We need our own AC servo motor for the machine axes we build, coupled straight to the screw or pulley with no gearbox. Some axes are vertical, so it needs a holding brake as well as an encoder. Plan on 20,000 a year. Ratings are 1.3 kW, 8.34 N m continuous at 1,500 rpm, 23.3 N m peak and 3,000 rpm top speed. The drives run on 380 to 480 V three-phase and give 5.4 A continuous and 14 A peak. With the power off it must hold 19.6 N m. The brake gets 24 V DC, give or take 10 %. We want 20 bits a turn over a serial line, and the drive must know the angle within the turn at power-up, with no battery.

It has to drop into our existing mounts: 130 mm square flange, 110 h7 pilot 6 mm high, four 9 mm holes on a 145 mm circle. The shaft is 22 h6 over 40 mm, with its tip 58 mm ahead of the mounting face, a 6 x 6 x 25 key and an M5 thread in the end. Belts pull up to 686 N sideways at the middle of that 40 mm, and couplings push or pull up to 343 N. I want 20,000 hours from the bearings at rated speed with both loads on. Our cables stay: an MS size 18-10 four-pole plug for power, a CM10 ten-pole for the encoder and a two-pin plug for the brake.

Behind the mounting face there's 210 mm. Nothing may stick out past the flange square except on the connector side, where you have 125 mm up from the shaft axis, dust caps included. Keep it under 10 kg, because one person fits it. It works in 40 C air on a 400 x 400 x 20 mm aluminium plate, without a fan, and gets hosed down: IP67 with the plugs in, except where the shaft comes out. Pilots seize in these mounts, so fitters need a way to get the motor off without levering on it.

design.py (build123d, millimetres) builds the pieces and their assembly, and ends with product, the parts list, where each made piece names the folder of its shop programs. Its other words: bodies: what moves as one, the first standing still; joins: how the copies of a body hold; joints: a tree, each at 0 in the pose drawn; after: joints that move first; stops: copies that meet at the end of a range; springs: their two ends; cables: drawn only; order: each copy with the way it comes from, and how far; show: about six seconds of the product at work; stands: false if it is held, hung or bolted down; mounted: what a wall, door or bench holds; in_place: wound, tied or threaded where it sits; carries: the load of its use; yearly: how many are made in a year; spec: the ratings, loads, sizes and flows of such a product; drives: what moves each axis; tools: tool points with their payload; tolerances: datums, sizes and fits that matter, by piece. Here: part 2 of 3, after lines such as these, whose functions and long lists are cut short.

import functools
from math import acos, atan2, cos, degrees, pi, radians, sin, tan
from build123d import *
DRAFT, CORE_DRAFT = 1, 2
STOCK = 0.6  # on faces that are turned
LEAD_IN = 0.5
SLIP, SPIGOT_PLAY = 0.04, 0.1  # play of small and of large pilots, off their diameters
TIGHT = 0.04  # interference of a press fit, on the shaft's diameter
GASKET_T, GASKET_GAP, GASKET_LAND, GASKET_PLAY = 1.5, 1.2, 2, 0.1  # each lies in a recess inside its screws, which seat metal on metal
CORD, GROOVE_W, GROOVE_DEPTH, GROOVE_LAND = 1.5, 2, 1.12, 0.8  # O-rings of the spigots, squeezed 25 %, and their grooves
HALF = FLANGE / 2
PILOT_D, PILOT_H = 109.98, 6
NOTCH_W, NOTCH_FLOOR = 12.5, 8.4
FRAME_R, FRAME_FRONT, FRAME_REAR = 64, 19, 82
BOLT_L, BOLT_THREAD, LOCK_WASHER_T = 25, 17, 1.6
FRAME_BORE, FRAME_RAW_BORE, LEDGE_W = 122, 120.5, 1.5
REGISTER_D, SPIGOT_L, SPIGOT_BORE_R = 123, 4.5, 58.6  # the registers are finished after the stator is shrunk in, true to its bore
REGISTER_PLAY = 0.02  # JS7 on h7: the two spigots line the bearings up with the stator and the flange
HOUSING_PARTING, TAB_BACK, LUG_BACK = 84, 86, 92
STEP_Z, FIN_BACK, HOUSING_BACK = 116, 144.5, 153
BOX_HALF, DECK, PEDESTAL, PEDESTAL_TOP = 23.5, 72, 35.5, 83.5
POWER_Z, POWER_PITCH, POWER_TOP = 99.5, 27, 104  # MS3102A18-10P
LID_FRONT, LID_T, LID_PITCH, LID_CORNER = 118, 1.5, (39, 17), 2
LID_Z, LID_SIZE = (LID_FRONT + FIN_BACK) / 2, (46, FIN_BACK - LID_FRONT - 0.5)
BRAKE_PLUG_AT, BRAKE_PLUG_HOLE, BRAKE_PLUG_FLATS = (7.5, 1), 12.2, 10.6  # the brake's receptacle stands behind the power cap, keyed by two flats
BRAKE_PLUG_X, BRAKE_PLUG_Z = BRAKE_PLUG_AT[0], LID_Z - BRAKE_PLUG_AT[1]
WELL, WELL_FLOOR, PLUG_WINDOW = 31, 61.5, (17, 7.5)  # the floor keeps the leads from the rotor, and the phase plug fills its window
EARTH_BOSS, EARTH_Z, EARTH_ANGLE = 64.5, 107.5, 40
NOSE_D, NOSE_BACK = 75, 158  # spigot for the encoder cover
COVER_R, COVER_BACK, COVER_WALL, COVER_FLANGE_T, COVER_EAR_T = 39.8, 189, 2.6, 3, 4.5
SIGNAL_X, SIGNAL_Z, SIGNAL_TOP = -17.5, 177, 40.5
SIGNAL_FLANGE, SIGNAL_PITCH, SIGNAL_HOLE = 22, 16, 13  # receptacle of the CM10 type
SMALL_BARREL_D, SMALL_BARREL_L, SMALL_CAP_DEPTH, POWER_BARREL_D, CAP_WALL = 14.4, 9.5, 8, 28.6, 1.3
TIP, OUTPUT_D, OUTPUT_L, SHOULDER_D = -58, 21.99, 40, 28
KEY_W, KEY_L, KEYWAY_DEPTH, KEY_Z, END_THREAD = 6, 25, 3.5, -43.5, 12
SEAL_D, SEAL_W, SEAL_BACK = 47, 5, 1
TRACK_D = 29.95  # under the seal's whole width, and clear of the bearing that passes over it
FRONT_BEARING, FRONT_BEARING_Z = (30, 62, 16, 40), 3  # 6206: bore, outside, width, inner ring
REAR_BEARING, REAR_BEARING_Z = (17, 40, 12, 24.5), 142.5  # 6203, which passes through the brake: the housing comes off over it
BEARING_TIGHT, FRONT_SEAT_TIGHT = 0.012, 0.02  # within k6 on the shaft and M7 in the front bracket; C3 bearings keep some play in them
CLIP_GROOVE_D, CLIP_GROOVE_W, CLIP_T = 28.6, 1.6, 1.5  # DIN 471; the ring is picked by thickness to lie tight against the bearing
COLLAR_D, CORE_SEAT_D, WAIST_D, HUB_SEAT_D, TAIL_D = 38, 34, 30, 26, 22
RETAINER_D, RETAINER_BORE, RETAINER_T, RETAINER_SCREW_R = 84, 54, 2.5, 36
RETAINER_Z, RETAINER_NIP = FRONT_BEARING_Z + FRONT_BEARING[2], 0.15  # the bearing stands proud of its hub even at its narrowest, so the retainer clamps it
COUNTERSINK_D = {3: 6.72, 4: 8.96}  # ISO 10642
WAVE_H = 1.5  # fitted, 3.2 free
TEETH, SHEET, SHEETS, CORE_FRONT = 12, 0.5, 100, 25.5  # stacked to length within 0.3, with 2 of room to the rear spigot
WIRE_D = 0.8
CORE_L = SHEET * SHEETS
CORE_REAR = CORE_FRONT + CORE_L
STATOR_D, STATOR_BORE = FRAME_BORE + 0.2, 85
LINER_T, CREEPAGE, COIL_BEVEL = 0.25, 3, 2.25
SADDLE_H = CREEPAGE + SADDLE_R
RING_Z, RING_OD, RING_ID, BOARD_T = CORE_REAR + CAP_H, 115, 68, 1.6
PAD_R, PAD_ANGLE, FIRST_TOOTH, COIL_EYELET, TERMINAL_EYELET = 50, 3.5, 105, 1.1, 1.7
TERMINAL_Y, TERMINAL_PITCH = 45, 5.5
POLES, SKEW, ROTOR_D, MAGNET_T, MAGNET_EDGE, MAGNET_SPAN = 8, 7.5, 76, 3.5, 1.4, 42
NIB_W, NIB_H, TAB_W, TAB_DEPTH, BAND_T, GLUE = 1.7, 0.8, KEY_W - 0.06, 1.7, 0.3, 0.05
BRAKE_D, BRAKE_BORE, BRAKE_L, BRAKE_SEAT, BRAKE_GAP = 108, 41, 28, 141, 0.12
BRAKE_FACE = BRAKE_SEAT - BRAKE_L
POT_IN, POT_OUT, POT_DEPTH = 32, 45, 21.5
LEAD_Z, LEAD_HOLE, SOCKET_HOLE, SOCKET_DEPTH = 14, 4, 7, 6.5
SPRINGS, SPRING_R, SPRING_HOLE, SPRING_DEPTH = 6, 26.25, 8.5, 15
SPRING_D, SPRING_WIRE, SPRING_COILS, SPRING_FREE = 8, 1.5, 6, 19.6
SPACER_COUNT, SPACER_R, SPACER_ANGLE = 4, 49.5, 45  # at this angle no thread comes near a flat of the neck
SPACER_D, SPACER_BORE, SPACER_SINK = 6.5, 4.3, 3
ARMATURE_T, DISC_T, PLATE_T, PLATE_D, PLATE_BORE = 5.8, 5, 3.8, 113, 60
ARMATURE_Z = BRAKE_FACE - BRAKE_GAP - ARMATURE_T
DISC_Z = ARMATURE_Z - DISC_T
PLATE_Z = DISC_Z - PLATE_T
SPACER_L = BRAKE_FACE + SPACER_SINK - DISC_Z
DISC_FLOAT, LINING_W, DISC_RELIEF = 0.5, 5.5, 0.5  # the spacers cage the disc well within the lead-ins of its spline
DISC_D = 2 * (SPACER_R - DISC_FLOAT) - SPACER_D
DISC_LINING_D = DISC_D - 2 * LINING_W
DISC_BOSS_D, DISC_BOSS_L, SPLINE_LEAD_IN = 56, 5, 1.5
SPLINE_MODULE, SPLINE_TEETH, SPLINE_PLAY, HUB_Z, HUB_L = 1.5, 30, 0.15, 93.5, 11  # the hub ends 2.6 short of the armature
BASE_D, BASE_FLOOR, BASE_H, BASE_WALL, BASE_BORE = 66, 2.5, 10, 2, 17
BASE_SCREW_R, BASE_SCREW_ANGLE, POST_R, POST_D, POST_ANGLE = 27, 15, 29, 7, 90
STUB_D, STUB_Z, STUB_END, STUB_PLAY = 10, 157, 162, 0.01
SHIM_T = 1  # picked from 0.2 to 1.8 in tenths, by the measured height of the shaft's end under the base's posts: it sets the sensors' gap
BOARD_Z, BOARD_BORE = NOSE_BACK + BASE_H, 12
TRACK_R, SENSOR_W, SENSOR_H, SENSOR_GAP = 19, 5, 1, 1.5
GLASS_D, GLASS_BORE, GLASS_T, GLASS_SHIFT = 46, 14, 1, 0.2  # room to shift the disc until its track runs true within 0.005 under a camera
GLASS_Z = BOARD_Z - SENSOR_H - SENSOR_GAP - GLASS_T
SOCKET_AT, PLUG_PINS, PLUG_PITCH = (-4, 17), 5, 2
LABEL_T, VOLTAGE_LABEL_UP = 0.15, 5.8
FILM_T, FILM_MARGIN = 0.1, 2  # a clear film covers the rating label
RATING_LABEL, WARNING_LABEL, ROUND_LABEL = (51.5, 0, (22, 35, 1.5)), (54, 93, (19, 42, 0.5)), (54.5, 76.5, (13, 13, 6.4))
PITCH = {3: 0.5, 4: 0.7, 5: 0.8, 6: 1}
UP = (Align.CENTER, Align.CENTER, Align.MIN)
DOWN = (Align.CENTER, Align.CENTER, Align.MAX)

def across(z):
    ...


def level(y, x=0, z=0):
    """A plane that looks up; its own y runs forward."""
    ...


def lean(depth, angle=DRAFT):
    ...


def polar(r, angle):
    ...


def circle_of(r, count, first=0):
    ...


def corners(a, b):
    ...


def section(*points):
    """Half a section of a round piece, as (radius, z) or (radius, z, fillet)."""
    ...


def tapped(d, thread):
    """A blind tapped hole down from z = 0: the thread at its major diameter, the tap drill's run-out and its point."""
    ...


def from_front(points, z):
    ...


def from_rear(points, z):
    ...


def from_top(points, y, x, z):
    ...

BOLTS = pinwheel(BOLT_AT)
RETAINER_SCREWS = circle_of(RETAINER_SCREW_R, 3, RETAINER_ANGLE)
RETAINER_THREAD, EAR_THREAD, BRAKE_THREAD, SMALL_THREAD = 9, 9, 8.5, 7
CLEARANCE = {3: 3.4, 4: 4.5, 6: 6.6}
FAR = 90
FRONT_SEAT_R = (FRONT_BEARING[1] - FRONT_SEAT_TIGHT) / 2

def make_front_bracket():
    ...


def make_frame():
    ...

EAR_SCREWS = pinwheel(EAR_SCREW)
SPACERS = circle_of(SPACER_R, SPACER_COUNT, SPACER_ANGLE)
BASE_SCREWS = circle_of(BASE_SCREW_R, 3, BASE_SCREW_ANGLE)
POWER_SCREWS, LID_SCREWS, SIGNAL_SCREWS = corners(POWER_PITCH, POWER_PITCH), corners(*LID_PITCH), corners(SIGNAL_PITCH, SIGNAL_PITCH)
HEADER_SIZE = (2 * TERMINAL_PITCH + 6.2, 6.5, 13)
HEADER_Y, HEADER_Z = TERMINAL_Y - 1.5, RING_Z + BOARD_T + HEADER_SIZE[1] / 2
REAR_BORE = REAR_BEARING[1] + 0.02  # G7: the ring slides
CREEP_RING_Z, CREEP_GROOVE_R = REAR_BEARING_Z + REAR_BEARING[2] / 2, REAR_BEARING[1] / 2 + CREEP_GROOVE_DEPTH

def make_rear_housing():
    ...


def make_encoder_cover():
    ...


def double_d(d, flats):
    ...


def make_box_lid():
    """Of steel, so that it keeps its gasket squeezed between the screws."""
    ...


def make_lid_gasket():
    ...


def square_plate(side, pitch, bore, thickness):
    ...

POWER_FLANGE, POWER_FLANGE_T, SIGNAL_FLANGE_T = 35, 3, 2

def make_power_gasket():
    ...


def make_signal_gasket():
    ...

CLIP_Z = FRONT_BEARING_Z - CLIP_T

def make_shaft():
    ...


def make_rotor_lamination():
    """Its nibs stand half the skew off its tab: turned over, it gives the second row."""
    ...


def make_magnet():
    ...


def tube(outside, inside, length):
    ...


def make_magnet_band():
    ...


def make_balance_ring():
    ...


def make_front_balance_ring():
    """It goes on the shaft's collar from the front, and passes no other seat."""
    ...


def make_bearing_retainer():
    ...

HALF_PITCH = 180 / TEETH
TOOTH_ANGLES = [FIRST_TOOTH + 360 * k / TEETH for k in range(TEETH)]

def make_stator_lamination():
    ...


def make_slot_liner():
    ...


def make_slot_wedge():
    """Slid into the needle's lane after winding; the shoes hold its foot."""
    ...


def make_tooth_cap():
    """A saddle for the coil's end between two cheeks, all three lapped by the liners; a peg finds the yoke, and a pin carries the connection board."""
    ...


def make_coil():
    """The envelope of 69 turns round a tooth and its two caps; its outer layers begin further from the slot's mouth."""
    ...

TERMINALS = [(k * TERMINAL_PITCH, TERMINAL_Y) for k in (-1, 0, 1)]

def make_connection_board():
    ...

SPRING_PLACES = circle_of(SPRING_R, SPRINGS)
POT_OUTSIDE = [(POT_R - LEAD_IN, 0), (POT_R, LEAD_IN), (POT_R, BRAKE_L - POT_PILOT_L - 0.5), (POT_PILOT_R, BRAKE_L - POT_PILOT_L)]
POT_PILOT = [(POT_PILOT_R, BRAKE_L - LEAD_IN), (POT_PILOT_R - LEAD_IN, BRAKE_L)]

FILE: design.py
def make_brake_body():
    with BuildPart() as body:
        revolve(section((BRAKE_BORE / 2, 0), (POT_IN, 0), (POT_IN, POT_DEPTH), (POT_OUT, POT_DEPTH), (POT_OUT, 0), *POT_OUTSIDE, *POT_PILOT, (BRAKE_BORE / 2, BRAKE_L)), Axis.Z)
        with Locations(*SPRING_PLACES):
            Cylinder(SPRING_HOLE / 2, SPRING_DEPTH, align=UP, mode=Mode.SUBTRACT)
        with Locations(*from_front(SPACERS, 0)):
            CounterBoreHole(CLEARANCE[4] / 2, SPACER_D / 2, SPACER_SINK)
        with Locations(level(BRAKE_D / 2, 0, LEAD_Z)):
            Cylinder(LEAD_HOLE / 2, BRAKE_D / 2 - POT_OUT + 1, align=DOWN, mode=Mode.SUBTRACT)
            Cylinder(SOCKET_HOLE / 2, SOCKET_DEPTH, align=DOWN, mode=Mode.SUBTRACT)
    return body.part


def make_brake_coil():
    """The taped envelope of 1,380 turns of 0.36 mm wire: 56 ohms, 10 W at 24 V."""
    with BuildPart() as coil:
        revolve(section((POT_IN + 0.5, 1), (POT_OUT - 0.5, 1), (POT_OUT - 0.5, POT_DEPTH), (POT_IN + 0.5, POT_DEPTH)), Axis.Z)
    return coil.part


def make_potting():
    with BuildPart() as resin:
        revolve(section((POT_IN, 0.5), (POT_OUT, 0.5), (POT_OUT, POT_DEPTH), (POT_IN, POT_DEPTH)), Axis.Z)
        add(make_brake_coil(), mode=Mode.SUBTRACT)
        with Locations(level(POT_OUT + 1, 0, LEAD_Z)):
            Cylinder(LEAD_HOLE / 2, 3, align=DOWN, mode=Mode.SUBTRACT)
    return resin.part


NOTCH_PLAY = 0.25


def make_armature():
    with BuildPart() as armature:
        with BuildSketch():
            Circle(BRAKE_D / 2)
            Circle(BRAKE_BORE / 2, mode=Mode.SUBTRACT)
            with PolarLocations(SPACER_R + 5, SPACER_COUNT, SPACER_ANGLE):
                SlotCenterToCenter(10, SPACER_D + NOTCH_PLAY, mode=Mode.SUBTRACT)
            fillet([v for v in vertices() if abs(Vector(v).length - BRAKE_D / 2) < 0.01 and abs(v.Y) > 1], 2)
        extrude(amount=ARMATURE_T)
    return armature.part


def make_brake_plate():
    with BuildPart() as plate:
        add(tube(PLATE_D, PLATE_BORE, PLATE_T))
        with Locations(*from_front(SPACERS, 0)):
            CounterSinkHole(CLEARANCE[4] / 2, COUNTERSINK_D[4] / 2, counter_sink_angle=90)
    return plate.part


SPACER_OUTSIDE = [((SPACER_D - SLIP) / 2, 0), ((SPACER_D - SLIP) / 2, SPACER_L - 0.3), ((SPACER_D - SLIP) / 2 - 0.3, SPACER_L)]


def make_spacer():
    with BuildPart() as spacer:
        revolve(section((SPACER_BORE / 2, 0), *SPACER_OUTSIDE, (SPACER_BORE / 2, SPACER_L)), Axis.Z)
    return spacer.part


def make_brake_spring():
    return tube(SPRING_D, SPRING_D - 2 * SPRING_WIRE, SPRING_DEPTH + BRAKE_GAP)


def spline(root, tip, thicker=0):
    """An involute outline of 20 degrees pressure angle, with a tooth on X."""
    pitch = SPLINE_MODULE * SPLINE_TEETH / 2
    base = pitch * cos(radians(20))
    involute = lambda r: tan(acos(min(base / r, 1))) - acos(min(base / r, 1))
    half = lambda r: degrees((pi * SPLINE_MODULE / 2 + thicker) / (2 * pitch) + involute(pitch) - involute(r))
    radii = (root, (root + tip) / 2, tip)
    with BuildSketch() as sketch:
        with BuildLine():
            for k in range(SPLINE_TEETH):
                a, step = 360 * k / SPLINE_TEETH, 360 / SPLINE_TEETH
                ThreePointArc(*[polar(r, a - half(r)) for r in radii])
                RadiusArc(polar(tip, a - half(tip)), polar(tip, a + half(tip)), -tip)
                ThreePointArc(*[polar(r, a + half(r)) for r in radii[::-1]])
                RadiusArc(polar(root, a + half(root)), polar(root, a + step - half(root)), -root)
        make_face()
    return sketch.sketch


SPLINE_TIP = SPLINE_MODULE * (SPLINE_TEETH / 2 + 1)
SPLINE_ROOT = SPLINE_MODULE * (SPLINE_TEETH / 2 - 1.25)
HUB_OUTSIDE = [(SPLINE_TIP, 0), (SPLINE_TIP, HUB_L - SPLINE_LEAD_IN), (SPLINE_TIP - SPLINE_LEAD_IN, HUB_L)]
HUB_INSIDE = [(HUB_SEAT_D / 2, HUB_L), (HUB_SEAT_D / 2, LEAD_IN), (HUB_SEAT_D / 2 + LEAD_IN, 0)]


def make_brake_hub():
    """Shrunk on with a ground bore: it slips at 80 N m at its loosest."""
    with BuildPart() as hub:
        extrude(spline(SPLINE_ROOT, SPLINE_TIP + 0.2), HUB_L)
        revolve(section(*HUB_OUTSIDE, *HUB_INSIDE), Axis.Z, mode=Mode.INTERSECT)
    return hub.part


DISC_SPLINE = (SPLINE_ROOT + 0.8, SPLINE_TIP + 0.3, SPLINE_PLAY)
DISC_MOUTH = [(DISC_SPLINE[0] - 0.5, SPLINE_LEAD_IN + 0.5 - DISC_BOSS_L), (DISC_SPLINE[0] + SPLINE_LEAD_IN, -DISC_BOSS_L)]
DISC_PROFILE = [*DISC_MOUTH, (DISC_BOSS_D / 2 - lean(DISC_BOSS_L, CORE_DRAFT), -DISC_BOSS_L), (DISC_BOSS_D / 2, DISC_RELIEF, 1),
                (DISC_LINING_D / 2 - DISC_RELIEF, DISC_RELIEF), (DISC_LINING_D / 2, 0), (DISC_D / 2, 0), (DISC_D / 2 - lean(DISC_T, 1.5), DISC_T),
                (DISC_LINING_D / 2, DISC_T), (DISC_LINING_D / 2 - DISC_RELIEF, DISC_T - DISC_RELIEF)]


def make_friction_disc():
    """Its splined boss reaches forward through the plate, with a lead-in for the hub."""
    with BuildPart() as disc:
        revolve(section(*DISC_PROFILE, (DISC_MOUTH[0][0], DISC_T - DISC_RELIEF)), Axis.Z)
        extrude(spline(*DISC_SPLINE), DISC_T + DISC_BOSS_L, both=True, mode=Mode.SUBTRACT)
    return disc.part


# ---------------------------------------------------------------- encoder

POSTS, SENSORS = circle_of(POST_R, 3, POST_ANGLE), circle_of(TRACK_R, 2)
BASE_PILOT = NOSE_BACK - REAR_BEARING_Z - REAR_BEARING[2] - WAVE_H
BASE_CUT = [(REAR_BORE / 2 - SLIP / 2 - LEAD_IN, -BASE_PILOT), (REAR_BORE / 2 - SLIP / 2, -BASE_PILOT + LEAD_IN), (REAR_BORE / 2 - SLIP / 2, 0)]


@functools.cache
def base_casting():
    r, pilot = BASE_D / 2, REAR_BORE / 2 + STOCK
    with BuildPart() as casting:
        revolve(section((BASE_BORE / 2, 0), (pilot - 6, 0), (pilot - 5, -BASE_PILOT - STOCK), (pilot - 0.1, -BASE_PILOT - STOCK), (pilot, -STOCK), (r, -STOCK), (r - lean(BASE_H + STOCK), BASE_H),
                        (BASE_BORE / 2 + 0.4, BASE_H)), Axis.Z)
        with BuildSketch(across(BASE_H)):
            Circle(r - BASE_WALL + 0.2)
            with PolarLocations(POST_R + 3, 3, POST_ANGLE):
                SlotCenterToCenter(6, POST_D, mode=Mode.SUBTRACT)
            fillet([v for v in vertices() if abs(Vector(v.X, v.Y).length - (r - BASE_WALL + 0.2)) < 0.01 and abs(v.Y) > 1], 1.2)
        extrude(amount=BASE_FLOOR - BASE_H, taper=CORE_DRAFT, mode=Mode.SUBTRACT)
        fillet(casting.faces().filter_by(Plane.XY).filter_by_position(Axis.Z, BASE_FLOOR - 0.01, BASE_FLOOR + 0.01)[0].outer_wire().edges(), 0.6)
    return casting.part


def make_encoder_base():
    with BuildPart() as base:
        add(base_casting())
        revolve(section((0, -BASE_PILOT), *BASE_CUT, (FAR, 0), (FAR, -5), (0, -5)), Axis.Z, mode=Mode.SUBTRACT)
        with Locations(*from_rear(BASE_SCREWS, BASE_FLOOR)):
            Hole(CLEARANCE[3] / 2, BASE_FLOOR + 1)
        with Locations(*from_rear(POSTS, BASE_H)):
            add(tapped(3, SMALL_THREAD), mode=Mode.SUBTRACT)
    return base.part


GLASS_PILOT_R, ENCODER_HUB_FLOOR = GLASS_BORE / 2 - GLASS_SHIFT, STUB_END + SHIM_T
ENCODER_HUB_OUTSIDE = [(8, STUB_Z), (8, GLASS_Z - 2), (14, GLASS_Z - 2), (14, GLASS_Z), (GLASS_PILOT_R, GLASS_Z), (GLASS_PILOT_R, GLASS_Z + GLASS_T + 0.2),
                       (GLASS_PILOT_R - 0.3, GLASS_Z + GLASS_T + 0.5)]
ENCODER_HUB_BACK = ENCODER_HUB_OUTSIDE[-1][1]
ENCODER_HUB_INSIDE = [(STUB_D / 2, ENCODER_HUB_FLOOR), (STUB_D / 2, STUB_Z + LEAD_IN), (STUB_D / 2 + LEAD_IN, STUB_Z)]


def make_encoder_hub():
    """Clamped at any angle by the centre screw, it drives nothing but the glass disc. The final test writes the magnets' phase into the encoder's memory."""
    with BuildPart() as hub:
        revolve(section(*ENCODER_HUB_OUTSIDE, (CLEARANCE[4] / 2, ENCODER_HUB_BACK), (CLEARANCE[4] / 2, ENCODER_HUB_FLOOR), *ENCODER_HUB_INSIDE), Axis.Z)
    return hub.part


def make_encoder_board():
    with BuildPart() as board:
        add(tube(BASE_D, BOARD_BORE, BOARD_T))
        with Locations(*POSTS):
            Hole(1.6)
    return board.part


# ---------------------------------------------------------------- bought parts

def cap_screw(d, length, washer=0):
    """ISO 4762; with a captive spring washer."""
    head, key = {4: (7, 3), 6: (10, 5)}[d]
    tip, edge, top = d / 2 - 0.6 * PITCH[d], d / 10, washer + d
    seat = [(head / 2, washer - 0.2), (head / 2 - 0.2, washer), (head / 2, washer + 0.2)] if washer else []
    with BuildPart() as screw:
        revolve(section((0, -length), (tip, -length), (d / 2, -length + d / 2 - tip), (d / 2, 0), (head / 2, 0), *seat, (head / 2, top - edge), (head / 2 - edge, top), (0, top)), Axis.Z)
        with BuildSketch(across(top)):
            RegularPolygon(key / 2, 6, major_radius=False)
        extrude(amount=-0.55 * d, mode=Mode.SUBTRACT)
    return screw.part


RETAINER_SCREW_L, BRAKE_SCREW_L = 10, 50


def countersunk_head(d):
    return (COUNTERSINK_D[d] - d) / 2


def countersunk_screw(d, length):
    """ISO 10642."""
    with BuildPart() as screw:
        revolve(section((0, -length), (0.4 * d, -length), (d / 2, -length + 0.1 * d), (d / 2, -countersunk_head(d)), (COUNTERSINK_D[d] / 2, 0), (0, 0)), Axis.Z)
        with BuildSketch():
            RegularPolygon({3: 2, 4: 2.5}[d] / 2, 6, major_radius=False)
        extrude(amount=-0.43 * d, mode=Mode.SUBTRACT)
    return screw.part


SEMS_WASHERS = 1.2
POWER_SCREW_L, SHORT_SCREW_L, EARTH_SCREW_L, COVER_SCREW_L = (length - SEMS_WASHERS for length in (10, 8, 8, 12))


def pan_screw(d, length, washers):
    """ISO 7045, as a sems screw whose length counts from under its washers."""
    head, high = {3: (2.8, 2.4), 4: (4, 3.1)}[d]
    stack = [(d, 0), (d, 0.5), (head - 0.2, 0.5), (head - 0.2, washers), (head, washers)]
    with BuildPart() as screw:
        revolve(section((0, -length), (d / 2 - 0.35, -length), (d / 2, -length + 0.35), (d / 2, 0), *stack, (head, washers + high, 0.55 * high), (0, washers + high)), Axis.Z)
        with BuildSketch(across(washers + high)):
            Rectangle(d, d / 4)
            Rectangle(d / 4, d)
        extrude(amount=-high / 2, mode=Mode.SUBTRACT)
    return screw.part


def make_lock_washer():
    """DIN 7980, M6, pressed flat."""
    with BuildPart() as washer:
        add(tube(9.9, 6.1, LOCK_WASHER_T))
        with Locations((4, 0, 0)):
            Box(4, 0.4, 2 * LOCK_WASHER_T + 1, mode=Mode.SUBTRACT)
    return washer.part


def bearing_ring(sizes, outer):
    bore, outside, width, inner = sizes
    a, b, edge, play = (inner / 2 + 0.1, outside / 2, 0.6, 0.02) if outer else (inner / 2, bore / 2, -0.6, 0)
    seals = [(a, width - 0.4), (b - 4, width - 0.4), (b - 4, width)] if outer else [(a, width)]
    half = [(a + 2, 0.7 * width + play), (a, 0.7 * width + play), *seals]
    with BuildPart() as ring:
        revolve(section(*[(r, width - z) for r, z in half[::-1]], *half, (b - edge, width), (b, width - abs(edge)), (b, abs(edge)), (b - edge, 0)), Axis.Z)
    return ring.part


def make_shaft_seal():
    lip, r = TRACK_D / 2, SEAL_D / 2
    with BuildPart() as seal:
        revolve(section((lip + 1.5, 0), (r, 0), (r, SEAL_W), (r - 1.5, SEAL_W), (r - 1.5, 1.2), (lip + 2.5, 1.2), (lip + 2.2, SEAL_W - 0.4), (lip + 0.6, SEAL_W - 0.4), (lip, SEAL_W - 1.1), (lip, SEAL_W - 1.6)), Axis.Z)
    return seal.part


def make_circlip():
    with BuildPart() as clip:
        with BuildSketch():
            with Locations((0, 0.8)):
                Circle(CLIP_GROOVE_D / 2 + 2.7)
            with Locations((-3, -17), (3, -17)):
                Circle(2.4)
                Circle(1, mode=Mode.SUBTRACT)
            Circle(CLIP_GROOVE_D / 2, mode=Mode.SUBTRACT)
            with Locations((0, -17)):
                Rectangle(2, 8, mode=Mode.SUBTRACT)
        extrude(amount=CLIP_T)
    return clip.part


def o_ring(d, cord=CORD):
    """As sold, d across its outside."""
    with BuildPart() as ring:
        Torus((d - cord) / 2, cord / 2)
    return ring.part


def make_key():
    with BuildPart() as key:
        with BuildSketch():
            SlotOverall(KEY_L - 0.1, KEY_W + 0.01, rotation=90)
        extrude(amount=KEY_W)
        chamfer(key.edges().group_by(Axis.Z)[-1], 0.3)
    return key.part


POWER_PINS, POWER_CUP = corners(8, 8), 11
SIGNAL_PINS, SMALL_CUP = [(0, 0), *circle_of(4, 9, 90)], 7
BRAKE_PINS = [(-2, 0), (2, 0)]


def make_power_receptacle():
    """MS3102A18-10P: thread 1 1/8-18, four size 12 pins."""
    r, top = POWER_BARREL_D / 2, POWER_TOP - PEDESTAL_TOP
    with BuildPart() as receptacle:
        add(square_plate(POWER_FLANGE, POWER_PITCH, 20, POWER_FLANGE_T))
        revolve(section((0, -5), (12.5, -5), (12.5, 1), (r, 1), (r, top - 0.7), (r - 0.7, top), (r - 2.3, top), (r - 2.3, 6), (0, 6)), Axis.Z)
        with Locations((0, r - 2.3, 6)):
            Box(2, 2.4, top - 8, align=UP)
        with Locations(*from_rear(POWER_PINS, -POWER_CUP)):
            Cylinder(1.2, POWER_CUP + top - 3, align=UP)
            Cylinder(1.8, POWER_CUP, align=UP)
    return receptacle.part


def small_barrel(base, length):
    r, top = SMALL_BARREL_D / 2, base + length
    return [(r, base), (r, top - 0.5), (r - 0.5, top), (r - 1.2, top), (r - 1.2, base + 3), (0, base + 3)]


def make_signal_receptacle():
    """CM10 type: ten contacts, push-pull coupling."""
    with BuildPart() as receptacle:
        add(square_plate(SIGNAL_FLANGE, SIGNAL_PITCH, 10, SIGNAL_FLANGE_T))
        revolve(section((0, -4), (6, -4), (6, SIGNAL_FLANGE_T), *small_barrel(SIGNAL_FLANGE_T, SMALL_BARREL_L)), Axis.Z)
        with Locations(*from_rear(SIGNAL_PINS, -SMALL_CUP)):
            Cylinder(0.5, SMALL_CUP + SMALL_BARREL_L - 1, align=UP)
    return receptacle.part


PLUG_THREAD, PLUG_SHANK, PLUG_COLLAR_T = 12, 6, 1.5
PLUG_RING_D, PLUG_CORD, PLUG_GROOVE = 15, 1, 0.8


def make_brake_receptacle():
    """Two contacts; keyed in the lid by the flats of its shank, held by a nut M12 x 0.75, and sealed by an O-ring under its collar."""
    inner, outer = PLUG_RING_D / 2 - PLUG_CORD, PLUG_RING_D / 2 + 0.3
    with BuildPart() as receptacle:
        revolve(section((0, 0), (inner, 0), (inner, PLUG_GROOVE), (outer, PLUG_GROOVE), (outer, 0),
                        (8.3, 0), (8.3, PLUG_COLLAR_T), *small_barrel(PLUG_COLLAR_T, SMALL_CAP_DEPTH)), Axis.Z)
        extrude(double_d(PLUG_THREAD, BRAKE_PLUG_FLATS - 0.1), -PLUG_SHANK)
        with Locations(*from_rear(BRAKE_PINS, -PLUG_SHANK - 3)):
            Cylinder(0.6, PLUG_SHANK + 2 + SMALL_CAP_DEPTH, align=UP)
    return receptacle.part


PLUG_NUT_T = 2.5


def make_receptacle_nut():
    with BuildPart() as nut:
        with BuildSketch():
            RegularPolygon(7, 6, major_radius=False, rotation=30)
            Circle(PLUG_THREAD / 2, mode=Mode.SUBTRACT)
        extrude(amount=PLUG_NUT_T)
    return nut.part


def dust_cap(bore, depth, crown, corner):
    """Dip-moulded vinyl, with the drip on its crown; its bore is 2.5 % under the barrel that it grips."""
    r, grip, top = bore / 2 + CAP_WALL, 0.975 * bore / 2, depth + crown
    with BuildPart() as cap:
        revolve(section((grip, 0), (r, 0), (r, top - 0.12 * r, corner), (0, top), (0, top - CAP_WALL), (grip, top - 0.12 * r - CAP_WALL, corner - CAP_WALL)), Axis.Z)
        with Locations((0, 0, top - 0.3)):
            Cone(2.2, 0.9, 1.3, align=UP)
    return cap.part


def make_earth_lug():
    with BuildPart() as lug:
        with BuildSketch():
            Circle(4)
            Rectangle(10, 4, align=(Align.MIN, Align.CENTER))
            Circle(2.15, mode=Mode.SUBTRACT)
        extrude(amount=0.8)
        with Locations((8, 0, 0)):
            Box(4, 4, 3.5, align=UP)
    return lug.part


def block(length, width, height):
    with BuildPart() as part:
        Box(length, width, height, align=UP)
    return part.part


# Keyed plugs: each as (width, thickness, length), and the wall and floor of its socket
SIGNAL_PLUG, SOCKET_WALL, PLUG_SINK = (PLUG_PITCH * PLUG_PINS + 1.9, 4.4, 7.5), 1, 1.5
SOCKET_SIZE = (SIGNAL_PLUG[0] + 2 * SOCKET_WALL, SIGNAL_PLUG[1] + 2 * SOCKET_WALL, 7.4)
PHASE_PLUG, HEADER_FLOOR = (HEADER_SIZE[0] - 2 * SOCKET_WALL, HEADER_SIZE[1] - 2 * SOCKET_WALL, 14.5), 5
BRAKE_PLUG, BRAKE_SOCKET_L = (4.4, 2.6, 9), 6
KEY_RIB = 0.6


def keyed_plug(width, thickness, length, tight=TIGHT):
    with BuildPart() as plug:
        Box(width + tight, thickness + tight, length, align=UP)
        Box(width / 3 - 5 * tight, thickness / 2 + KEY_RIB - tight, length, align=(Align.CENTER, Align.MIN, Align.MIN))
    return plug.part


def keyed_socket(size, plug, floor):
    with BuildPart() as socket:
        Box(*size, align=UP)
        with Locations((0, 0, floor)):
            add(keyed_plug(*plug, tight=0), mode=Mode.SUBTRACT)
    return socket.part


def with_contacts(housing, count, pitch, bore, tails=0):
    """A plug or socket with a passage for each contact; those of a right-angle header turn out through its side, under that height."""
    with BuildPart() as part:
        add(housing)
        with GridLocations(pitch, 0, count, 1):
            Cylinder(bore / 2, PHASE_PLUG[2], align=UP, mode=Mode.SUBTRACT)
            if tails:
                Box(bore + 0.2, HEADER_SIZE[1], tails, align=(Align.CENTER, Align.MIN, Align.MIN), mode=Mode.SUBTRACT)
    return part.part


PHASE_CONTACTS, SIGNAL_CONTACTS = (len(TERMINALS), TERMINAL_PITCH, 2), (PLUG_PINS, PLUG_PITCH, 1.1)


def make_brake_socket():
    """Glued in the rim of the brake's pot."""
    with BuildPart() as socket:
        Cylinder(SOCKET_HOLE / 2 - GLUE, BRAKE_SOCKET_L, align=UP)
        with Locations((0, 0, PLUG_SINK)):
            add(keyed_plug(*BRAKE_PLUG, tight=0), mode=Mode.SUBTRACT)
    return socket.part


def frame_label(width, length, corner, thickness=LABEL_T):
    """A blank label on the frame's round wall, about Y."""
    with BuildPart() as label:
        with BuildSketch(level(FRAME_R - 5)):
            RectangleRounded(width, length, corner)
        extrude(amount=6)
        revolve(section((FRAME_R, -length), (FRAME_R + thickness, -length), (FRAME_R + thickness, length), (FRAME_R, length)), Axis.Z, mode=Mode.INTERSECT)
    return label.part


def make_label_film():
    width, length, corner = RATING_LABEL[2]
    with BuildPart() as film:
        add(frame_label(width + 2 * FILM_MARGIN, length + 2 * FILM_MARGIN, corner, LABEL_T + FILM_T))
        add(frame_label(width, length, corner), mode=Mode.SUBTRACT)
    return film.part


def make_voltage_label():
    with BuildPart() as label:
        with BuildSketch():
            SlotOverall(27, 10)
        extrude(amount=LABEL_T)
    return label.part


# ---------------------------------------------------------------- assembly

MOTOR = Plane((0, 0, HALF), x_dir=(-1, 0, 0), z_dir=(0, 1, 0)).location
OVER = Rot(0, 180, 0)
GASKET_SINK, RING_IN = (GASKET_T + GASKET_GAP) / 2, GROOVE_LAND + GROOVE_W / 2
BRAKE_SOCKET_Y, BRAKE_SOCKET_Z = BRAKE_D / 2 - SOCKET_DEPTH, BRAKE_FACE + LEAD_Z


def at(z, angle=0):
    return MOTOR * Pos(0, 0, z) * Rot(0, 0, angle)


def on_top(y, x, z):
    return MOTOR * level(y, x, z).location


if __name__ == "__main__":
    stator_sheet, rotor_sheet, sensor = make_stator_lamination(), make_rotor_lamination(), block(SENSOR_W, SENSOR_W, SENSOR_H)
    tooth_cap, liner, coil, magnet = make_tooth_cap(), make_slot_liner(), make_coil(), make_magnet()
    wedge, spacer, spring, lock_washer = make_slot_wedge(), make_spacer(), make_brake_spring(), make_lock_washer()
    bolt, retainer_screw = cap_screw(6, BOLT_L), countersunk_screw(3, RETAINER_SCREW_L)
    brake_screw, cover_screw = countersunk_screw(4, BRAKE_SCREW_L), cap_screw(4, COVER_SCREW_L, SEMS_WASHERS)
    long_sems, short_sems = pan_screw(3, POWER_SCREW_L, SEMS_WASHERS), pan_screw(3, SHORT_SCREW_L, SEMS_WASHERS)
    frame_o_ring, small_cap = o_ring(REGISTER_D), dust_cap(SMALL_BARREL_D, SMALL_CAP_DEPTH, 3.2, 3)
    label_at = Location(Plane((-(PEDESTAL + 0.7) / 2 + lean(VOLTAGE_LABEL_UP), DECK + VOLTAGE_LABEL_UP, POWER_Z), x_dir=(0, 0, 1), z_dir=(-cos(radians(DRAFT)), sin(radians(DRAFT)), 0)))
    assembly = Compound(children=[
        MOTOR * make_front_bracket(),  # Front bracket-1
        MOTOR * make_frame(),  # Frame-1
        MOTOR * make_rear_housing(),  # Rear housing-1
        MOTOR * make_encoder_cover(),  # Encoder cover-1
        on_top(DECK, 0, LID_Z) * make_box_lid(),  # Box lid-1
        *[MOTOR * p * bolt for p in from_front(BOLTS, NOTCH_FLOOR - LOCK_WASHER_T) + from_rear(BOLTS, LUG_BACK + LOCK_WASHER_T)],  # Frame bolt
        *[MOTOR * p * lock_washer for p in from_front(BOLTS, NOTCH_FLOOR) + from_rear(BOLTS, LUG_BACK)],  # Lock washer
        *[MOTOR * p * cover_screw for p in from_rear(EAR_SCREWS, HOUSING_BACK + COVER_EAR_T)],  # Cover screw
        *[at(z) * frame_o_ring for z in (FRAME_FRONT + RING_IN, FRAME_REAR - RING_IN)],  # Frame O-ring
        at(HOUSING_BACK + RING_IN) * o_ring(NOSE_D),  # Cover O-ring-1
        MOTOR * make_shaft(),  # Shaft-1
        on_top(OUTPUT_D / 2 - KEYWAY_DEPTH, 0, KEY_Z) * make_key(),  # Key-1
        at(SEAL_BACK - SEAL_W) * make_shaft_seal(),  # Shaft seal-1
        at(CLIP_Z) * make_circlip(),  # Circlip-1
        at(FRONT_BEARING_Z) * bearing_ring(FRONT_BEARING, False),  # Front bearing inner-1
        at(FRONT_BEARING_Z) * bearing_ring(FRONT_BEARING, True),  # Front bearing outer-1
        at(RETAINER_Z) * make_bearing_retainer(),  # Bearing retainer-1
        *[MOTOR * p * retainer_screw for p in from_rear(RETAINER_SCREWS, RETAINER_Z + RETAINER_T)],  # Retainer screw
        at(REAR_BEARING_Z) * bearing_ring(REAR_BEARING, False),  # Rear bearing inner-1
        at(REAR_BEARING_Z) * bearing_ring(REAR_BEARING, True),  # Rear bearing outer-1
        at(REAR_BEARING_Z + REAR_BEARING[2]) * tube(39.5, 33, WAVE_H),  # Wave washer-1
        at(CREEP_RING_Z) * o_ring(REAR_BEARING[1] + 2 * CORD),  # Bearing O-ring-1
        at(CORE_FRONT) * OVER * make_front_balance_ring(),  # Front balance ring-1
        at(CORE_REAR) * make_balance_ring(),  # Balance ring-1
        *[(at(CORE_FRONT + k * SHEET) if k < SHEETS / 2 else at(CORE_FRONT + (k + 1) * SHEET) * OVER) * rotor_sheet for k in range(SHEETS)],  # Rotor lamination
        *[at(CORE_FRONT + row * CORE_L / 2 + GLUE, 360 * k / POLES + SKEW * (0.5 - row)) * magnet for row in (0, 1) for k in range(POLES)],  # Magnet
        at(CORE_FRONT) * make_magnet_band(),  # Magnet band-1
        *[at(CORE_FRONT + k * SHEET, FIRST_TOOTH) * stator_sheet for k in range(SHEETS)],  # Stator lamination
        *[at(CORE_FRONT - CREEPAGE, a + HALF_PITCH) * liner for a in TOOTH_ANGLES],  # Slot liner
        *[at(CORE_FRONT + CORE_L / 2, a + HALF_PITCH) * wedge for a in TOOTH_ANGLES],  # Slot wedge
        *[at(z, a) * turn * tooth_cap for z, turn in ((CORE_FRONT, Rot(180, 0, 0)), (CORE_REAR, Rot())) for a in TOOTH_ANGLES],  # Tooth cap
        *[at(CORE_FRONT + CORE_L / 2, a) * coil for a in TOOTH_ANGLES],  # Coil
        at(RING_Z) * make_connection_board(),  # Connection board-1
        on_top(HEADER_Y, 0, HEADER_Z) * with_contacts(keyed_socket(HEADER_SIZE, PHASE_PLUG, HEADER_FLOOR), *PHASE_CONTACTS, HEADER_FLOOR - 0.5),  # Phase socket-1
        on_top(HEADER_Y + HEADER_FLOOR, 0, HEADER_Z) * with_contacts(keyed_plug(*PHASE_PLUG), *PHASE_CONTACTS),  # Phase plug-1
        at(HUB_Z) * make_brake_hub(),  # Brake hub-1
        at(DISC_Z) * make_friction_disc(),  # Friction disc-1
        at(PLATE_Z) * make_brake_plate(),  # Brake plate-1
        at(ARMATURE_Z) * make_armature(),  # Armature-1
        at(BRAKE_FACE) * make_brake_body(),  # Brake body-1
        at(BRAKE_FACE) * make_brake_coil(),  # Brake coil-1
        at(BRAKE_FACE) * make_potting(),  # Potting-1
        on_top(BRAKE_SOCKET_Y, 0, BRAKE_SOCKET_Z) * make_brake_socket(),  # Brake socket-1
        on_top(BRAKE_SOCKET_Y + PLUG_SINK, 0, BRAKE_SOCKET_Z) * keyed_plug(*BRAKE_PLUG),  # Brake plug-1
        *[MOTOR * p * spring for p in from_rear(SPRING_PLACES, BRAKE_FACE - BRAKE_GAP)],  # Brake spring
        *[MOTOR * p * spacer for p in from_rear(SPACERS, DISC_Z)],  # Spacer
        *[MOTOR * p * brake_screw for p in from_front(SPACERS, PLATE_Z)],  # Brake screw
        at(NOSE_BACK) * make_encoder_base(),  # Encoder base-1
        at(STUB_END) * tube(8, 4.1, SHIM_T),  # Hub shim-1
        MOTOR * make_encoder_hub(),  # Encoder hub-1
        at(GLASS_Z) * tube(GLASS_D, GLASS_BORE, GLASS_T),  # Encoder disc-1
        at(ENCODER_HUB_BACK) * cover_screw,  # Hub screw-1
        at(BOARD_Z) * make_encoder_board(),  # Encoder board-1
        *[MOTOR * p * sensor for p in from_rear(SENSORS, BOARD_Z - SENSOR_H)],  # Optical sensor
        at(BOARD_Z + BOARD_T) * Pos(*SOCKET_AT) * with_contacts(keyed_socket(SOCKET_SIZE, SIGNAL_PLUG, PLUG_SINK), *SIGNAL_CONTACTS),  # Board socket-1
        at(BOARD_Z + BOARD_T + PLUG_SINK) * Pos(*SOCKET_AT) * with_contacts(keyed_plug(*SIGNAL_PLUG), *SIGNAL_CONTACTS),  # Board plug-1
        *[MOTOR * p * short_sems for p in from_rear(POSTS, BOARD_Z + BOARD_T)],  # Board screw
        on_top(PEDESTAL_TOP - GASKET_SINK, 0, POWER_Z) * make_power_gasket(),  # Power gasket-1
        on_top(PEDESTAL_TOP, 0, POWER_Z) * make_power_receptacle(),  # Power receptacle-1

        *[MOTOR * p * long_sems for p in from_top(POWER_SCREWS, PEDESTAL_TOP + POWER_FLANGE_T, 0, POWER_Z)],  # Power screw
        on_top(PEDESTAL_TOP + POWER_FLANGE_T + 0.5, 0, POWER_Z) * dust_cap(POWER_BARREL_D, 16.7, 8.5, 7),  # Power cap-1
        on_top(EARTH_BOSS, 0, EARTH_Z) * Rot(0, 0, EARTH_ANGLE) * make_earth_lug(),  # Earth lug-1
        on_top(EARTH_BOSS + 0.8, 0, EARTH_Z) * pan_screw(4, EARTH_SCREW_L, SEMS_WASHERS),  # Earth screw-1
        on_top(DECK - GASKET_SINK, 0, LID_Z) * make_lid_gasket(),  # Lid gasket-1
        on_top(DECK + LID_T, BRAKE_PLUG_X, BRAKE_PLUG_Z) * make_brake_receptacle(),  # Brake receptacle-1
        on_top(DECK + LID_T + PLUG_GROOVE / 2, BRAKE_PLUG_X, BRAKE_PLUG_Z) * o_ring(PLUG_RING_D, PLUG_CORD),  # Receptacle O-ring-1
        on_top(DECK - PLUG_NUT_T, BRAKE_PLUG_X, BRAKE_PLUG_Z) * make_receptacle_nut(),  # Receptacle nut-1
        on_top(SIGNAL_TOP - GASKET_SINK, SIGNAL_X, SIGNAL_Z) * make_signal_gasket(),  # Signal gasket-1
        on_top(SIGNAL_TOP, SIGNAL_X, SIGNAL_Z) * make_signal_receptacle(),  # Signal receptacle-1
        *[MOTOR * p * short_sems for p in from_top(LID_SCREWS, DECK + LID_T, 0, LID_Z) + from_top(SIGNAL_SCREWS, SIGNAL_TOP + SIGNAL_FLANGE_T, SIGNAL_X, SIGNAL_Z) + from_rear(BASE_SCREWS, NOSE_BACK + BASE_FLOOR)],  # Short screw
        on_top(SIGNAL_TOP + SIGNAL_FLANGE_T + SMALL_BARREL_L - SMALL_CAP_DEPTH, SIGNAL_X, SIGNAL_Z) * small_cap,  # Small cap-1
        on_top(DECK + LID_T + PLUG_COLLAR_T, BRAKE_PLUG_X, BRAKE_PLUG_Z) * small_cap,  # Small cap-2
        at(*RATING_LABEL[:2]) * frame_label(*RATING_LABEL[2]),  # Rating label-1
        at(*RATING_LABEL[:2]) * make_label_film(),  # Label film-1
        at(*WARNING_LABEL[:2]) * frame_label(*WARNING_LABEL[2]),  # Warning label-1
        at(*ROUND_LABEL[:2]) * frame_label(*ROUND_LABEL[2]),  # Round label-1
        MOTOR * label_at * make_voltage_label(),  # Voltage label-1
    ])


# ---------------------------------------------------------------- product

def world(x, y, z):
    return [round(-x, 2), round(z, 2), round(HALF + y, 2)]


def way(x, y, z):
    return [round(-x, 3), round(z, 3), round(y, 3)]


REAR, FRONT, TOP = way(0, 0, 1), way(0, 0, -1), way(0, 1, 0)


def copies(name, count, first=1):
    return [f"{name}-{k}" for k in range(first, first + count)]


def made(folder, material, finish, **more):
    return {"folder": folder, "material": material, "finish": finish, **more}


def bought(name, material, finish, **more):
    return {"bought": name, "material": material, "finish": finish, **more}


def thread(d, start, end, male=True, pitch=None):
    return [{"male": male, "d": d, "pitch": pitch or PITCH[d], "from": [0, 0, start], "to": [0, 0, end]}]


def sems(d, length):
    name = f"sems screw M{d}x{round(length + SEMS_WASHERS)}, ISO 7045 pan head with captive spring and plain washers"
    return bought(name, "steel", "zinc steel", threads=thread(d, 0, -length))


def cap_sems(length):
    name = f"sems screw M4x{round(length + SEMS_WASHERS)}, ISO 4762 socket head with captive spring washer"
    return bought(name, "steel", "zinc steel", threads=thread(4, 0, -length))


def countersunk(d, length):
    name = f"countersunk socket screw ISO 10642 M{d}x{length} with locking patch"
    return bought(name, "steel", "zinc steel", threads=thread(d, -countersunk_head(d), -length))


def band(d, z, size):
    """A diameter, held to an ISO grade or to [under, over] on its size as drawn."""
    return {"at": [d / 2, 0, z], "size": size}


def height(datum, faces, place):
    """Faces that are held within plus or minus place of the datum face; each is given by a point on it."""
    return {"datums": [[round(v, 2) for v in datum]], "features": [{"at": [round(v, 2) for v in face], "place": place} for face in faces]}


LINING_R, SPACER_END_R = (DISC_D + DISC_LINING_D) / 4, (SPACER_D + SPACER_BORE) / 4
SPACER_SEATS = [(x + (SPACER_D + CLEARANCE[4]) / 4, y, SPACER_SINK) for x, y in SPACERS]
CUT_BAND, GROUND_BAND = 0.02, 0.005
FRONT_FIT_Z, REAR_FIT_Z = FRAME_FRONT + SPIGOT_L - 2 * LEAD_IN, FRAME_REAR - SPIGOT_L + 2 * LEAD_IN


def put(names, side, travel):
    return {"put": [names] if isinstance(names, str) else names, "from": side, "travel": travel}


def stack(name):
    first, *rest = copies(name, SHEETS)
    return [{"put": [first]}, *[put(sheet, REAR, 5) for sheet in rest]]


def bonded(name):
    sheets = copies(name, SHEETS)
    return [[a, b, "glue"] for a, b in zip(sheets, sheets[1:])]


def wire(d, colour, *points):
    """A lead inside the housing: each point is (x, y, z) and its direction."""
    return {"d": d, "finish": colour, "through": [["frame", world(*p), way(*v)] for p, v in points]}


UPWARD, DOWNWARD, FORWARD, REARWARD = (0, 1, 0), (0, -1, 0), (0, 0, -1), (0, 0, 1)
CUP_END, PHASE_PLUG_TOP = PEDESTAL_TOP - POWER_CUP, HEADER_Y + HEADER_FLOOR + PHASE_PLUG[2]
SIGNAL_PLUG_TOP = BOARD_Z + BOARD_T + PLUG_SINK + SIGNAL_PLUG[2]
SIGNAL_TERMINALS = [(SOCKET_AT[0] + (k - PLUG_PINS // 2) * PLUG_PITCH, SOCKET_AT[1]) for k in range(PLUG_PINS)]


def coil_lead(angle):
    x, y = polar(PAD_R, angle)
    return wire(WIRE_D, "copper", ((x, y, CORE_REAR + SADDLE_H + 4), REARWARD), ((x, y, RING_Z), REARWARD))


def well_turn(r, y, angle):
    """A place on a lead's turn round the power well, and its heading; the angle runs from X toward the front."""
    (x, forward), (u, v) = polar(r, angle), polar(1, angle + 90)
    return (x, y, POWER_Z - forward), (u, 0, -v)


def phase_lead(colour, pin, terminal, y):
    """It lies in a turn along the well's wall, long enough to seat the plug with the receptacle held beside the well."""
    first, last = degrees(atan2(pin[1], pin[0])) + 60, degrees(atan2(POWER_Z - HEADER_Z, terminal[0])) - 55
    turn = [well_turn(WELL / 2 - 2.3, y, first + (last - first) % 360 * k / 3) for k in range(4)]
    return wire(1.7, colour, ((pin[0], CUP_END, POWER_Z - pin[1]), DOWNWARD), *turn, ((terminal[0], PHASE_PLUG_TOP, HEADER_Z), DOWNWARD))


def phase_contact(x, y):
    return wire(1.4, "tin", ((x, PHASE_PLUG_TOP, HEADER_Z), DOWNWARD), ((x, HEADER_Y + HEADER_FLOOR, HEADER_Z), DOWNWARD), ((x, y, RING_Z + BOARD_T), FORWARD))


def earth_lead(pin):
    """The longest lead: it goes once round the solder cups."""
    (x, forward), y = polar(10, EARTH_ANGLE), EARTH_BOSS + 1.75
    turn = [well_turn(11, CUP_END + up, angle) for up, angle in ((-1, 0), (2, 70), (3.5, 160), (3.5, 250), (3, 340))]
    return wire(1.7, "green plastic", ((pin[0], CUP_END, POWER_Z - pin[1]), DOWNWARD), *turn,
                ((10, CUP_END - 2, POWER_Z - 5), DOWNWARD), ((x, y, EARTH_Z - forward), (-x / 10, 0, forward / 10)))


def brake_lead(x):
    """It lies in a loop under the lid, long enough to seat the plug before the lid goes down."""
    cup, top, z = DECK + LID_T - PLUG_SHANK - 3, BRAKE_SOCKET_Y + PLUG_SINK + BRAKE_PLUG[2], BRAKE_PLUG_Z
    return wire(1.1, "yellow plastic", ((BRAKE_PLUG_X + x, cup, z), DOWNWARD), ((2 + x, cup - 4.5, z + 5.5 + x / 3), (-1, 0, 0.3)), ((-7, cup - 2, z + 6 + x / 3), (-1, 0.3, 0)),
                ((-11.5 - x / 3, cup + 1, z + 1), FORWARD), ((-6, cup + 1.5 + x / 3, BRAKE_SOCKET_Z), (1, 0, 0)), ((x / 2, top, BRAKE_SOCKET_Z), DOWNWARD))


def brake_coil_lead(x):
    return wire(1.1, "yellow plastic", ((x / 2, BRAKE_SOCKET_Y, BRAKE_SOCKET_Z), DOWNWARD), ((x / 2, POT_OUT - 0.6, BRAKE_SOCKET_Z), DOWNWARD))


def signal_lead(k, colour, pin):
    """It hangs in a loop, long enough to lift the cover off and reach the plug."""
    (x, y), down, z = SIGNAL_TERMINALS[k], SIGNAL_X - 1.2 * k, SIGNAL_PLUG_TOP + 4
    return wire(0.9, colour, ((SIGNAL_X + pin[0], SIGNAL_TOP - SMALL_CUP, SIGNAL_Z - pin[1]), DOWNWARD), ((down, 12, z - 2), DOWNWARD), ((down, -4, z), DOWNWARD),
                (((down + x) / 2, -4 - (x - down) / 2, z), (1, 0, 0)), ((x, -4, z), UPWARD), ((x, y - 5, z), UPWARD), ((x, y, SIGNAL_PLUG_TOP), FORWARD))


def signal_contact(x, y):
    return wire(0.6, "tin", ((x, y, SIGNAL_PLUG_TOP), FORWARD), ((x, y, BOARD_Z + BOARD_T), FORWARD))


ROTOR = ["Shaft-1", "Key-1", "Circlip-1", "Front bearing inner-1", "Rear bearing inner-1", "Front balance ring-1", "Balance ring-1", *copies("Rotor lamination", SHEETS),
         *copies("Magnet", 2 * POLES), "Magnet band-1", "Brake hub-1", "Friction disc-1", "Hub shim-1", "Encoder hub-1", "Encoder disc-1", "Hub screw-1"]
FRONT_BEARING_NAME = "deep groove ball bearing 6206-2RS C3, 30 x 62 x 16"
REAR_BEARING_NAME = "deep groove ball bearing 6203-2RS C3, 17 x 40 x 12"

product = {
    "name": "AC servo motor 1.3 kW 400 V with holding brake",
    "yearly": 20000,
    "pieces": {
        "Front bracket": made("front_bracket", "aluminium A380", "aluminium", inside="black paint"),  # painted black but for its bare mounting face, pilot and seats
        "Frame": made("frame", "aluminium 6063-T6", "black paint"),
        "Rear housing": made("rear_housing", "aluminium A380", "black paint"),
        "Encoder cover": made("encoder_cover", "aluminium A380", "black paint"),
        "Box lid": made("box_lid", "galvanised steel DX51D", "black paint"),
        "Shaft": made("shaft", "steel C45", "steel"),
        "Bearing retainer": made("bearing_retainer", "steel DC01", "zinc steel"),
        "Balance ring": made("balance_ring", "brass C260", "brass"),
        "Front balance ring": made("front_balance_ring", "brass C260", "brass"),
        "Rotor lamination": made("rotor_lamination", "electrical steel M400-50A", "steel"),
        "Stator lamination": made("stator_lamination", "electrical steel M400-50A", "steel"),
        "Tooth cap": made("tooth_cap", "PPS-GF40", "black plastic"),
        "Slot wedge": made("slot_wedge", "PPS-GF40", "black plastic"),
        "Connection board": made("connection_board", "FR4", "green plastic"),
        "Brake hub": made("brake_hub", "steel C45", "steel"),
        "Friction disc": made("friction_disc", "bakelite", "brown plastic"),  # a fibre-filled phenolic holding-brake lining, static friction 0.35 at least on ground steel
        "Brake plate": made("brake_plate", "mild steel S235", "zinc steel"),
        "Armature": made("armature", "mild steel S235", "zinc steel"),
        "Brake body": made("brake_body", "mild steel S235", "zinc steel"),
        "Brake spring": made("brake_spring", "spring steel", "steel"),
        "Spacer": made("spacer", "free-cutting steel 11SMnPb30", "steel"),
        "Encoder base": made("encoder_base", "aluminium A380", "aluminium"),
        "Encoder hub": made("encoder_hub", "aluminium 6061-T6", "aluminium"),
        "Encoder board": made("encoder_board", "FR4", "green plastic"),
        "Power gasket": made("power_gasket", "rubber NBR", "black rubber"),
        "Lid gasket": made("lid_gasket", "rubber NBR", "black rubber"),
        "Signal gasket": made("signal_gasket", "rubber NBR", "black rubber"),
        "Coil": bought(f"enamelled copper winding wire {WIRE_D} mm, class F, 69 turns", "copper", "copper", grams=49),
        "Slot liner": bought("creased slot insulation, aramid and polyester laminate 0.25, class F", "PET", "white plastic"),  # its film is faced with aramid paper
        "Brake coil": bought("enamelled copper winding wire 0.36 mm, 1380 turns, 24 V 10 W", "copper", "copper", grams=305),
        "Potting": bought("epoxy potting resin, class F", "epoxy", "black plastic", grams=12),
        "Magnet": bought("sintered NdFeB arc magnet N42SH, 28 x 25 x 3.5", "neodymium", "nickel", grams=15),
        "Magnet band": bought("glass-fibre and epoxy banding tape 0.3 mm", "glass fibre", "#c9b36a plastic", grams=7),
        "Front bearing inner": bought(FRONT_BEARING_NAME, "steel", "steel", grams=65),
        "Front bearing outer": bought(FRONT_BEARING_NAME, "steel", "steel", grams=135),
        "Rear bearing inner": bought(REAR_BEARING_NAME, "steel", "steel", grams=21),
        "Rear bearing outer": bought(REAR_BEARING_NAME, "steel", "steel", grams=44),
        "Wave washer": bought("bearing preload wave washer 33 x 39.5, 3.2 free, 150 N", "spring steel", "blackened steel", grams=2, flexible=True),
        "Circlip": bought("circlip DIN 471 30 x 1.5", "spring steel", "blackened steel", flexible=True),
        "Shaft seal": bought("radial shaft seal 30 x 47 x 5, NBR", "rubber NBR", "black rubber", grams=8),
        "Key": bought("parallel key DIN 6885 A 6 x 6 x 25", "steel C45", "steel"),
        "Frame O-ring": {"bought": f"ORING {REGISTER_D - 2 * CORD:g}x{CORD}"},
        "Cover O-ring": {"bought": f"ORING {NOSE_D - 2 * CORD:g}x{CORD}"},
        "Bearing O-ring": {"bought": f"ORING {REAR_BEARING[1]}x{CORD}"},
        "Receptacle O-ring": {"bought": f"ORING {PLUG_RING_D - 2 * PLUG_CORD}x{PLUG_CORD}"},
        "Frame bolt": {"bought": f"ISO4762 M6x{BOLT_L}"},
        "Lock washer": bought("spring washer DIN 7980 M6", "spring steel", "zinc steel"),
        "Cover screw": cap_sems(COVER_SCREW_L),
        "Hub screw": cap_sems(COVER_SCREW_L),
        "Hub shim": bought(f"shim washer DIN 988 4 x 8 x {SHIM_T}", "steel", "steel"),
        "Brake screw": countersunk(4, BRAKE_SCREW_L),
        "Retainer screw": countersunk(3, RETAINER_SCREW_L),
        "Board screw": sems(3, SHORT_SCREW_L),
        "Power screw": sems(3, POWER_SCREW_L),
        "Short screw": sems(3, SHORT_SCREW_L),
        "Earth screw": sems(4, EARTH_SCREW_L),
        "Earth lug": bought("crimp ring terminal M4, 1 mm2", "copper", "tin"),
        "Encoder disc": bought("chromed glass code disc 46 x 14 x 1, absolute code track and 512 lines", "glass", "chrome", grams=4),
        "Optical sensor": bought("reflective absolute encoder chip with interpolator, 20 bits a turn to 12,000 rpm, SPI, gap 1 to 2, 3.3 V, 125 C", "plastic", "black plastic", grams=0.1),
        "Board socket": bought("keyed surface-mount header of the DuraClik type, 5 pins at 2 mm, 3 A, 125 C", "PBT-GF30", "white plastic"),
        "Board plug": bought("keyed plug of the DuraClik type, 5 pins at 2 mm, 3 A, 125 C", "PBT-GF30", "white plastic"),
        "Phase socket": bought("keyed right-angle header, 3 pins at 5.5 mm, 600 V 15 A, 150 C", "PPS-GF40", "black plastic"),
        "Phase plug": bought("keyed plug, 3 pins at 5.5 mm, 600 V 15 A, 150 C", "PPS-GF40", "black plastic"),
        "Brake socket": bought("keyed round socket 7, 2 pins at 2 mm, 2 A, 150 C", "PPS-GF40", "black plastic"),
        "Brake plug": bought("keyed plug, 2 pins at 2 mm, 2 A, 150 C", "PPS-GF40", "black plastic"),
        "Power receptacle": bought("circular receptacle MS3102A18-10P, 4 pins, 500 V 23 A", "aluminium", "black paint", grams=32),
        "Signal receptacle": bought("circular receptacle of the CM10 type, flange 22, 10 pins, 3 A", "zinc", "black paint", grams=11),
        "Brake receptacle": bought("circular panel receptacle with two flats, 2 pins, 24 V 5 A", "zinc", "black paint", grams=10, threads=thread(PLUG_THREAD, 0, -PLUG_SHANK, pitch=0.75)),
        "Receptacle nut": bought("panel nut M12 x 0.75", "brass", "nickel", threads=thread(PLUG_THREAD, 0, PLUG_NUT_T, False, 0.75)),
        "Power cap": bought("soft vinyl dust cap 28.6", "TPE", "black plastic"),
        "Small cap": bought("soft vinyl dust cap 14.4", "TPE", "black plastic"),
        "Rating label": bought("self-adhesive polyester label 35 x 22", "PET", "white plastic"),
        "Label film": bought("self-adhesive clear polyester film 39 x 26", "PET", "clear"),
        "Warning label": bought("self-adhesive polyester label 42 x 19", "PET", "white plastic"),
        "Round label": bought("self-adhesive polyester label 13", "PET", "white plastic"),
        "Voltage label": bought("self-adhesive polyester label 27 x 10", "PET", "#2a7fc4 plastic"),
    },
    "tolerances": {
        # The four sizes that set the brake's gap
        "Brake body": height((SPACER_R, 0, 0), SPACER_SEATS, CUT_BAND),
        "Friction disc": height((LINING_R, 0, 0), [(LINING_R, 0, DISC_T)], CUT_BAND),
        "Armature": height((LINING_R, 0, 0), [(LINING_R, 0, ARMATURE_T)], GROUND_BAND),
        "Spacer": height((SPACER_END_R, 0, SPACER_L), [(SPACER_END_R, 0, 0)], GROUND_BAND),
        # The shrink fits that carry torque, the seats of the bearings, the frame's spigots, the output shaft and the pilot
        "Stator lamination": {"features": [band(STATOR_D, SHEET / 2, [-0.02, 0.02])]},  # stamped oversize, and ground to this as a bonded core
        "Frame": {"features": [band(FRAME_BORE, CORE_FRONT + CORE_L / 2, "JS7"), *[band(REGISTER_D, z, "JS7") for z in (FRONT_FIT_Z, REAR_FIT_Z)]]},
        "Rotor lamination": {"features": [band(CORE_SEAT_D, SHEET / 2, [-0.05, 0.02])]},
        "Brake hub": {"features": [band(HUB_SEAT_D, HUB_L / 2, "JS6")]},
        "Shaft": {"features": [band(HUB_SEAT_D + TIGHT, HUB_Z + HUB_L / 2, "js6"), band(OUTPUT_D, TIP + OUTPUT_L / 2, [-0.003, 0.01]),
                               band(FRONT_BEARING[0] + BEARING_TIGHT, FRONT_BEARING_Z + FRONT_BEARING[2] / 2, "h5"),
                               band(REAR_BEARING[0] + BEARING_TIGHT, CREEP_RING_Z, "h5")]},
        "Front bracket": {"features": [band(2 * FRONT_SEAT_R, FRONT_BEARING_Z + FRONT_BEARING[2] / 2, [-0.01, 0.02]),
                                       band(REGISTER_D - REGISTER_PLAY, FRONT_FIT_Z, "js7"), band(PILOT_D, -PILOT_H / 2, [-0.015, 0.02])]},
        "Rear housing": {"features": [band(REGISTER_D - REGISTER_PLAY, REAR_FIT_Z, "js7"),
                                      *[band(REAR_BORE, CREEP_RING_Z + side * GROOVE_W, [-0.011, 0.014]) for side in (-1, 1)]]},
    },
    # The friction disc turns with the rotor, and floats along its spline
    "bodies": {"frame": ["Front bracket-1"], "rotor": ROTOR, "armature": ["Armature-1"]},
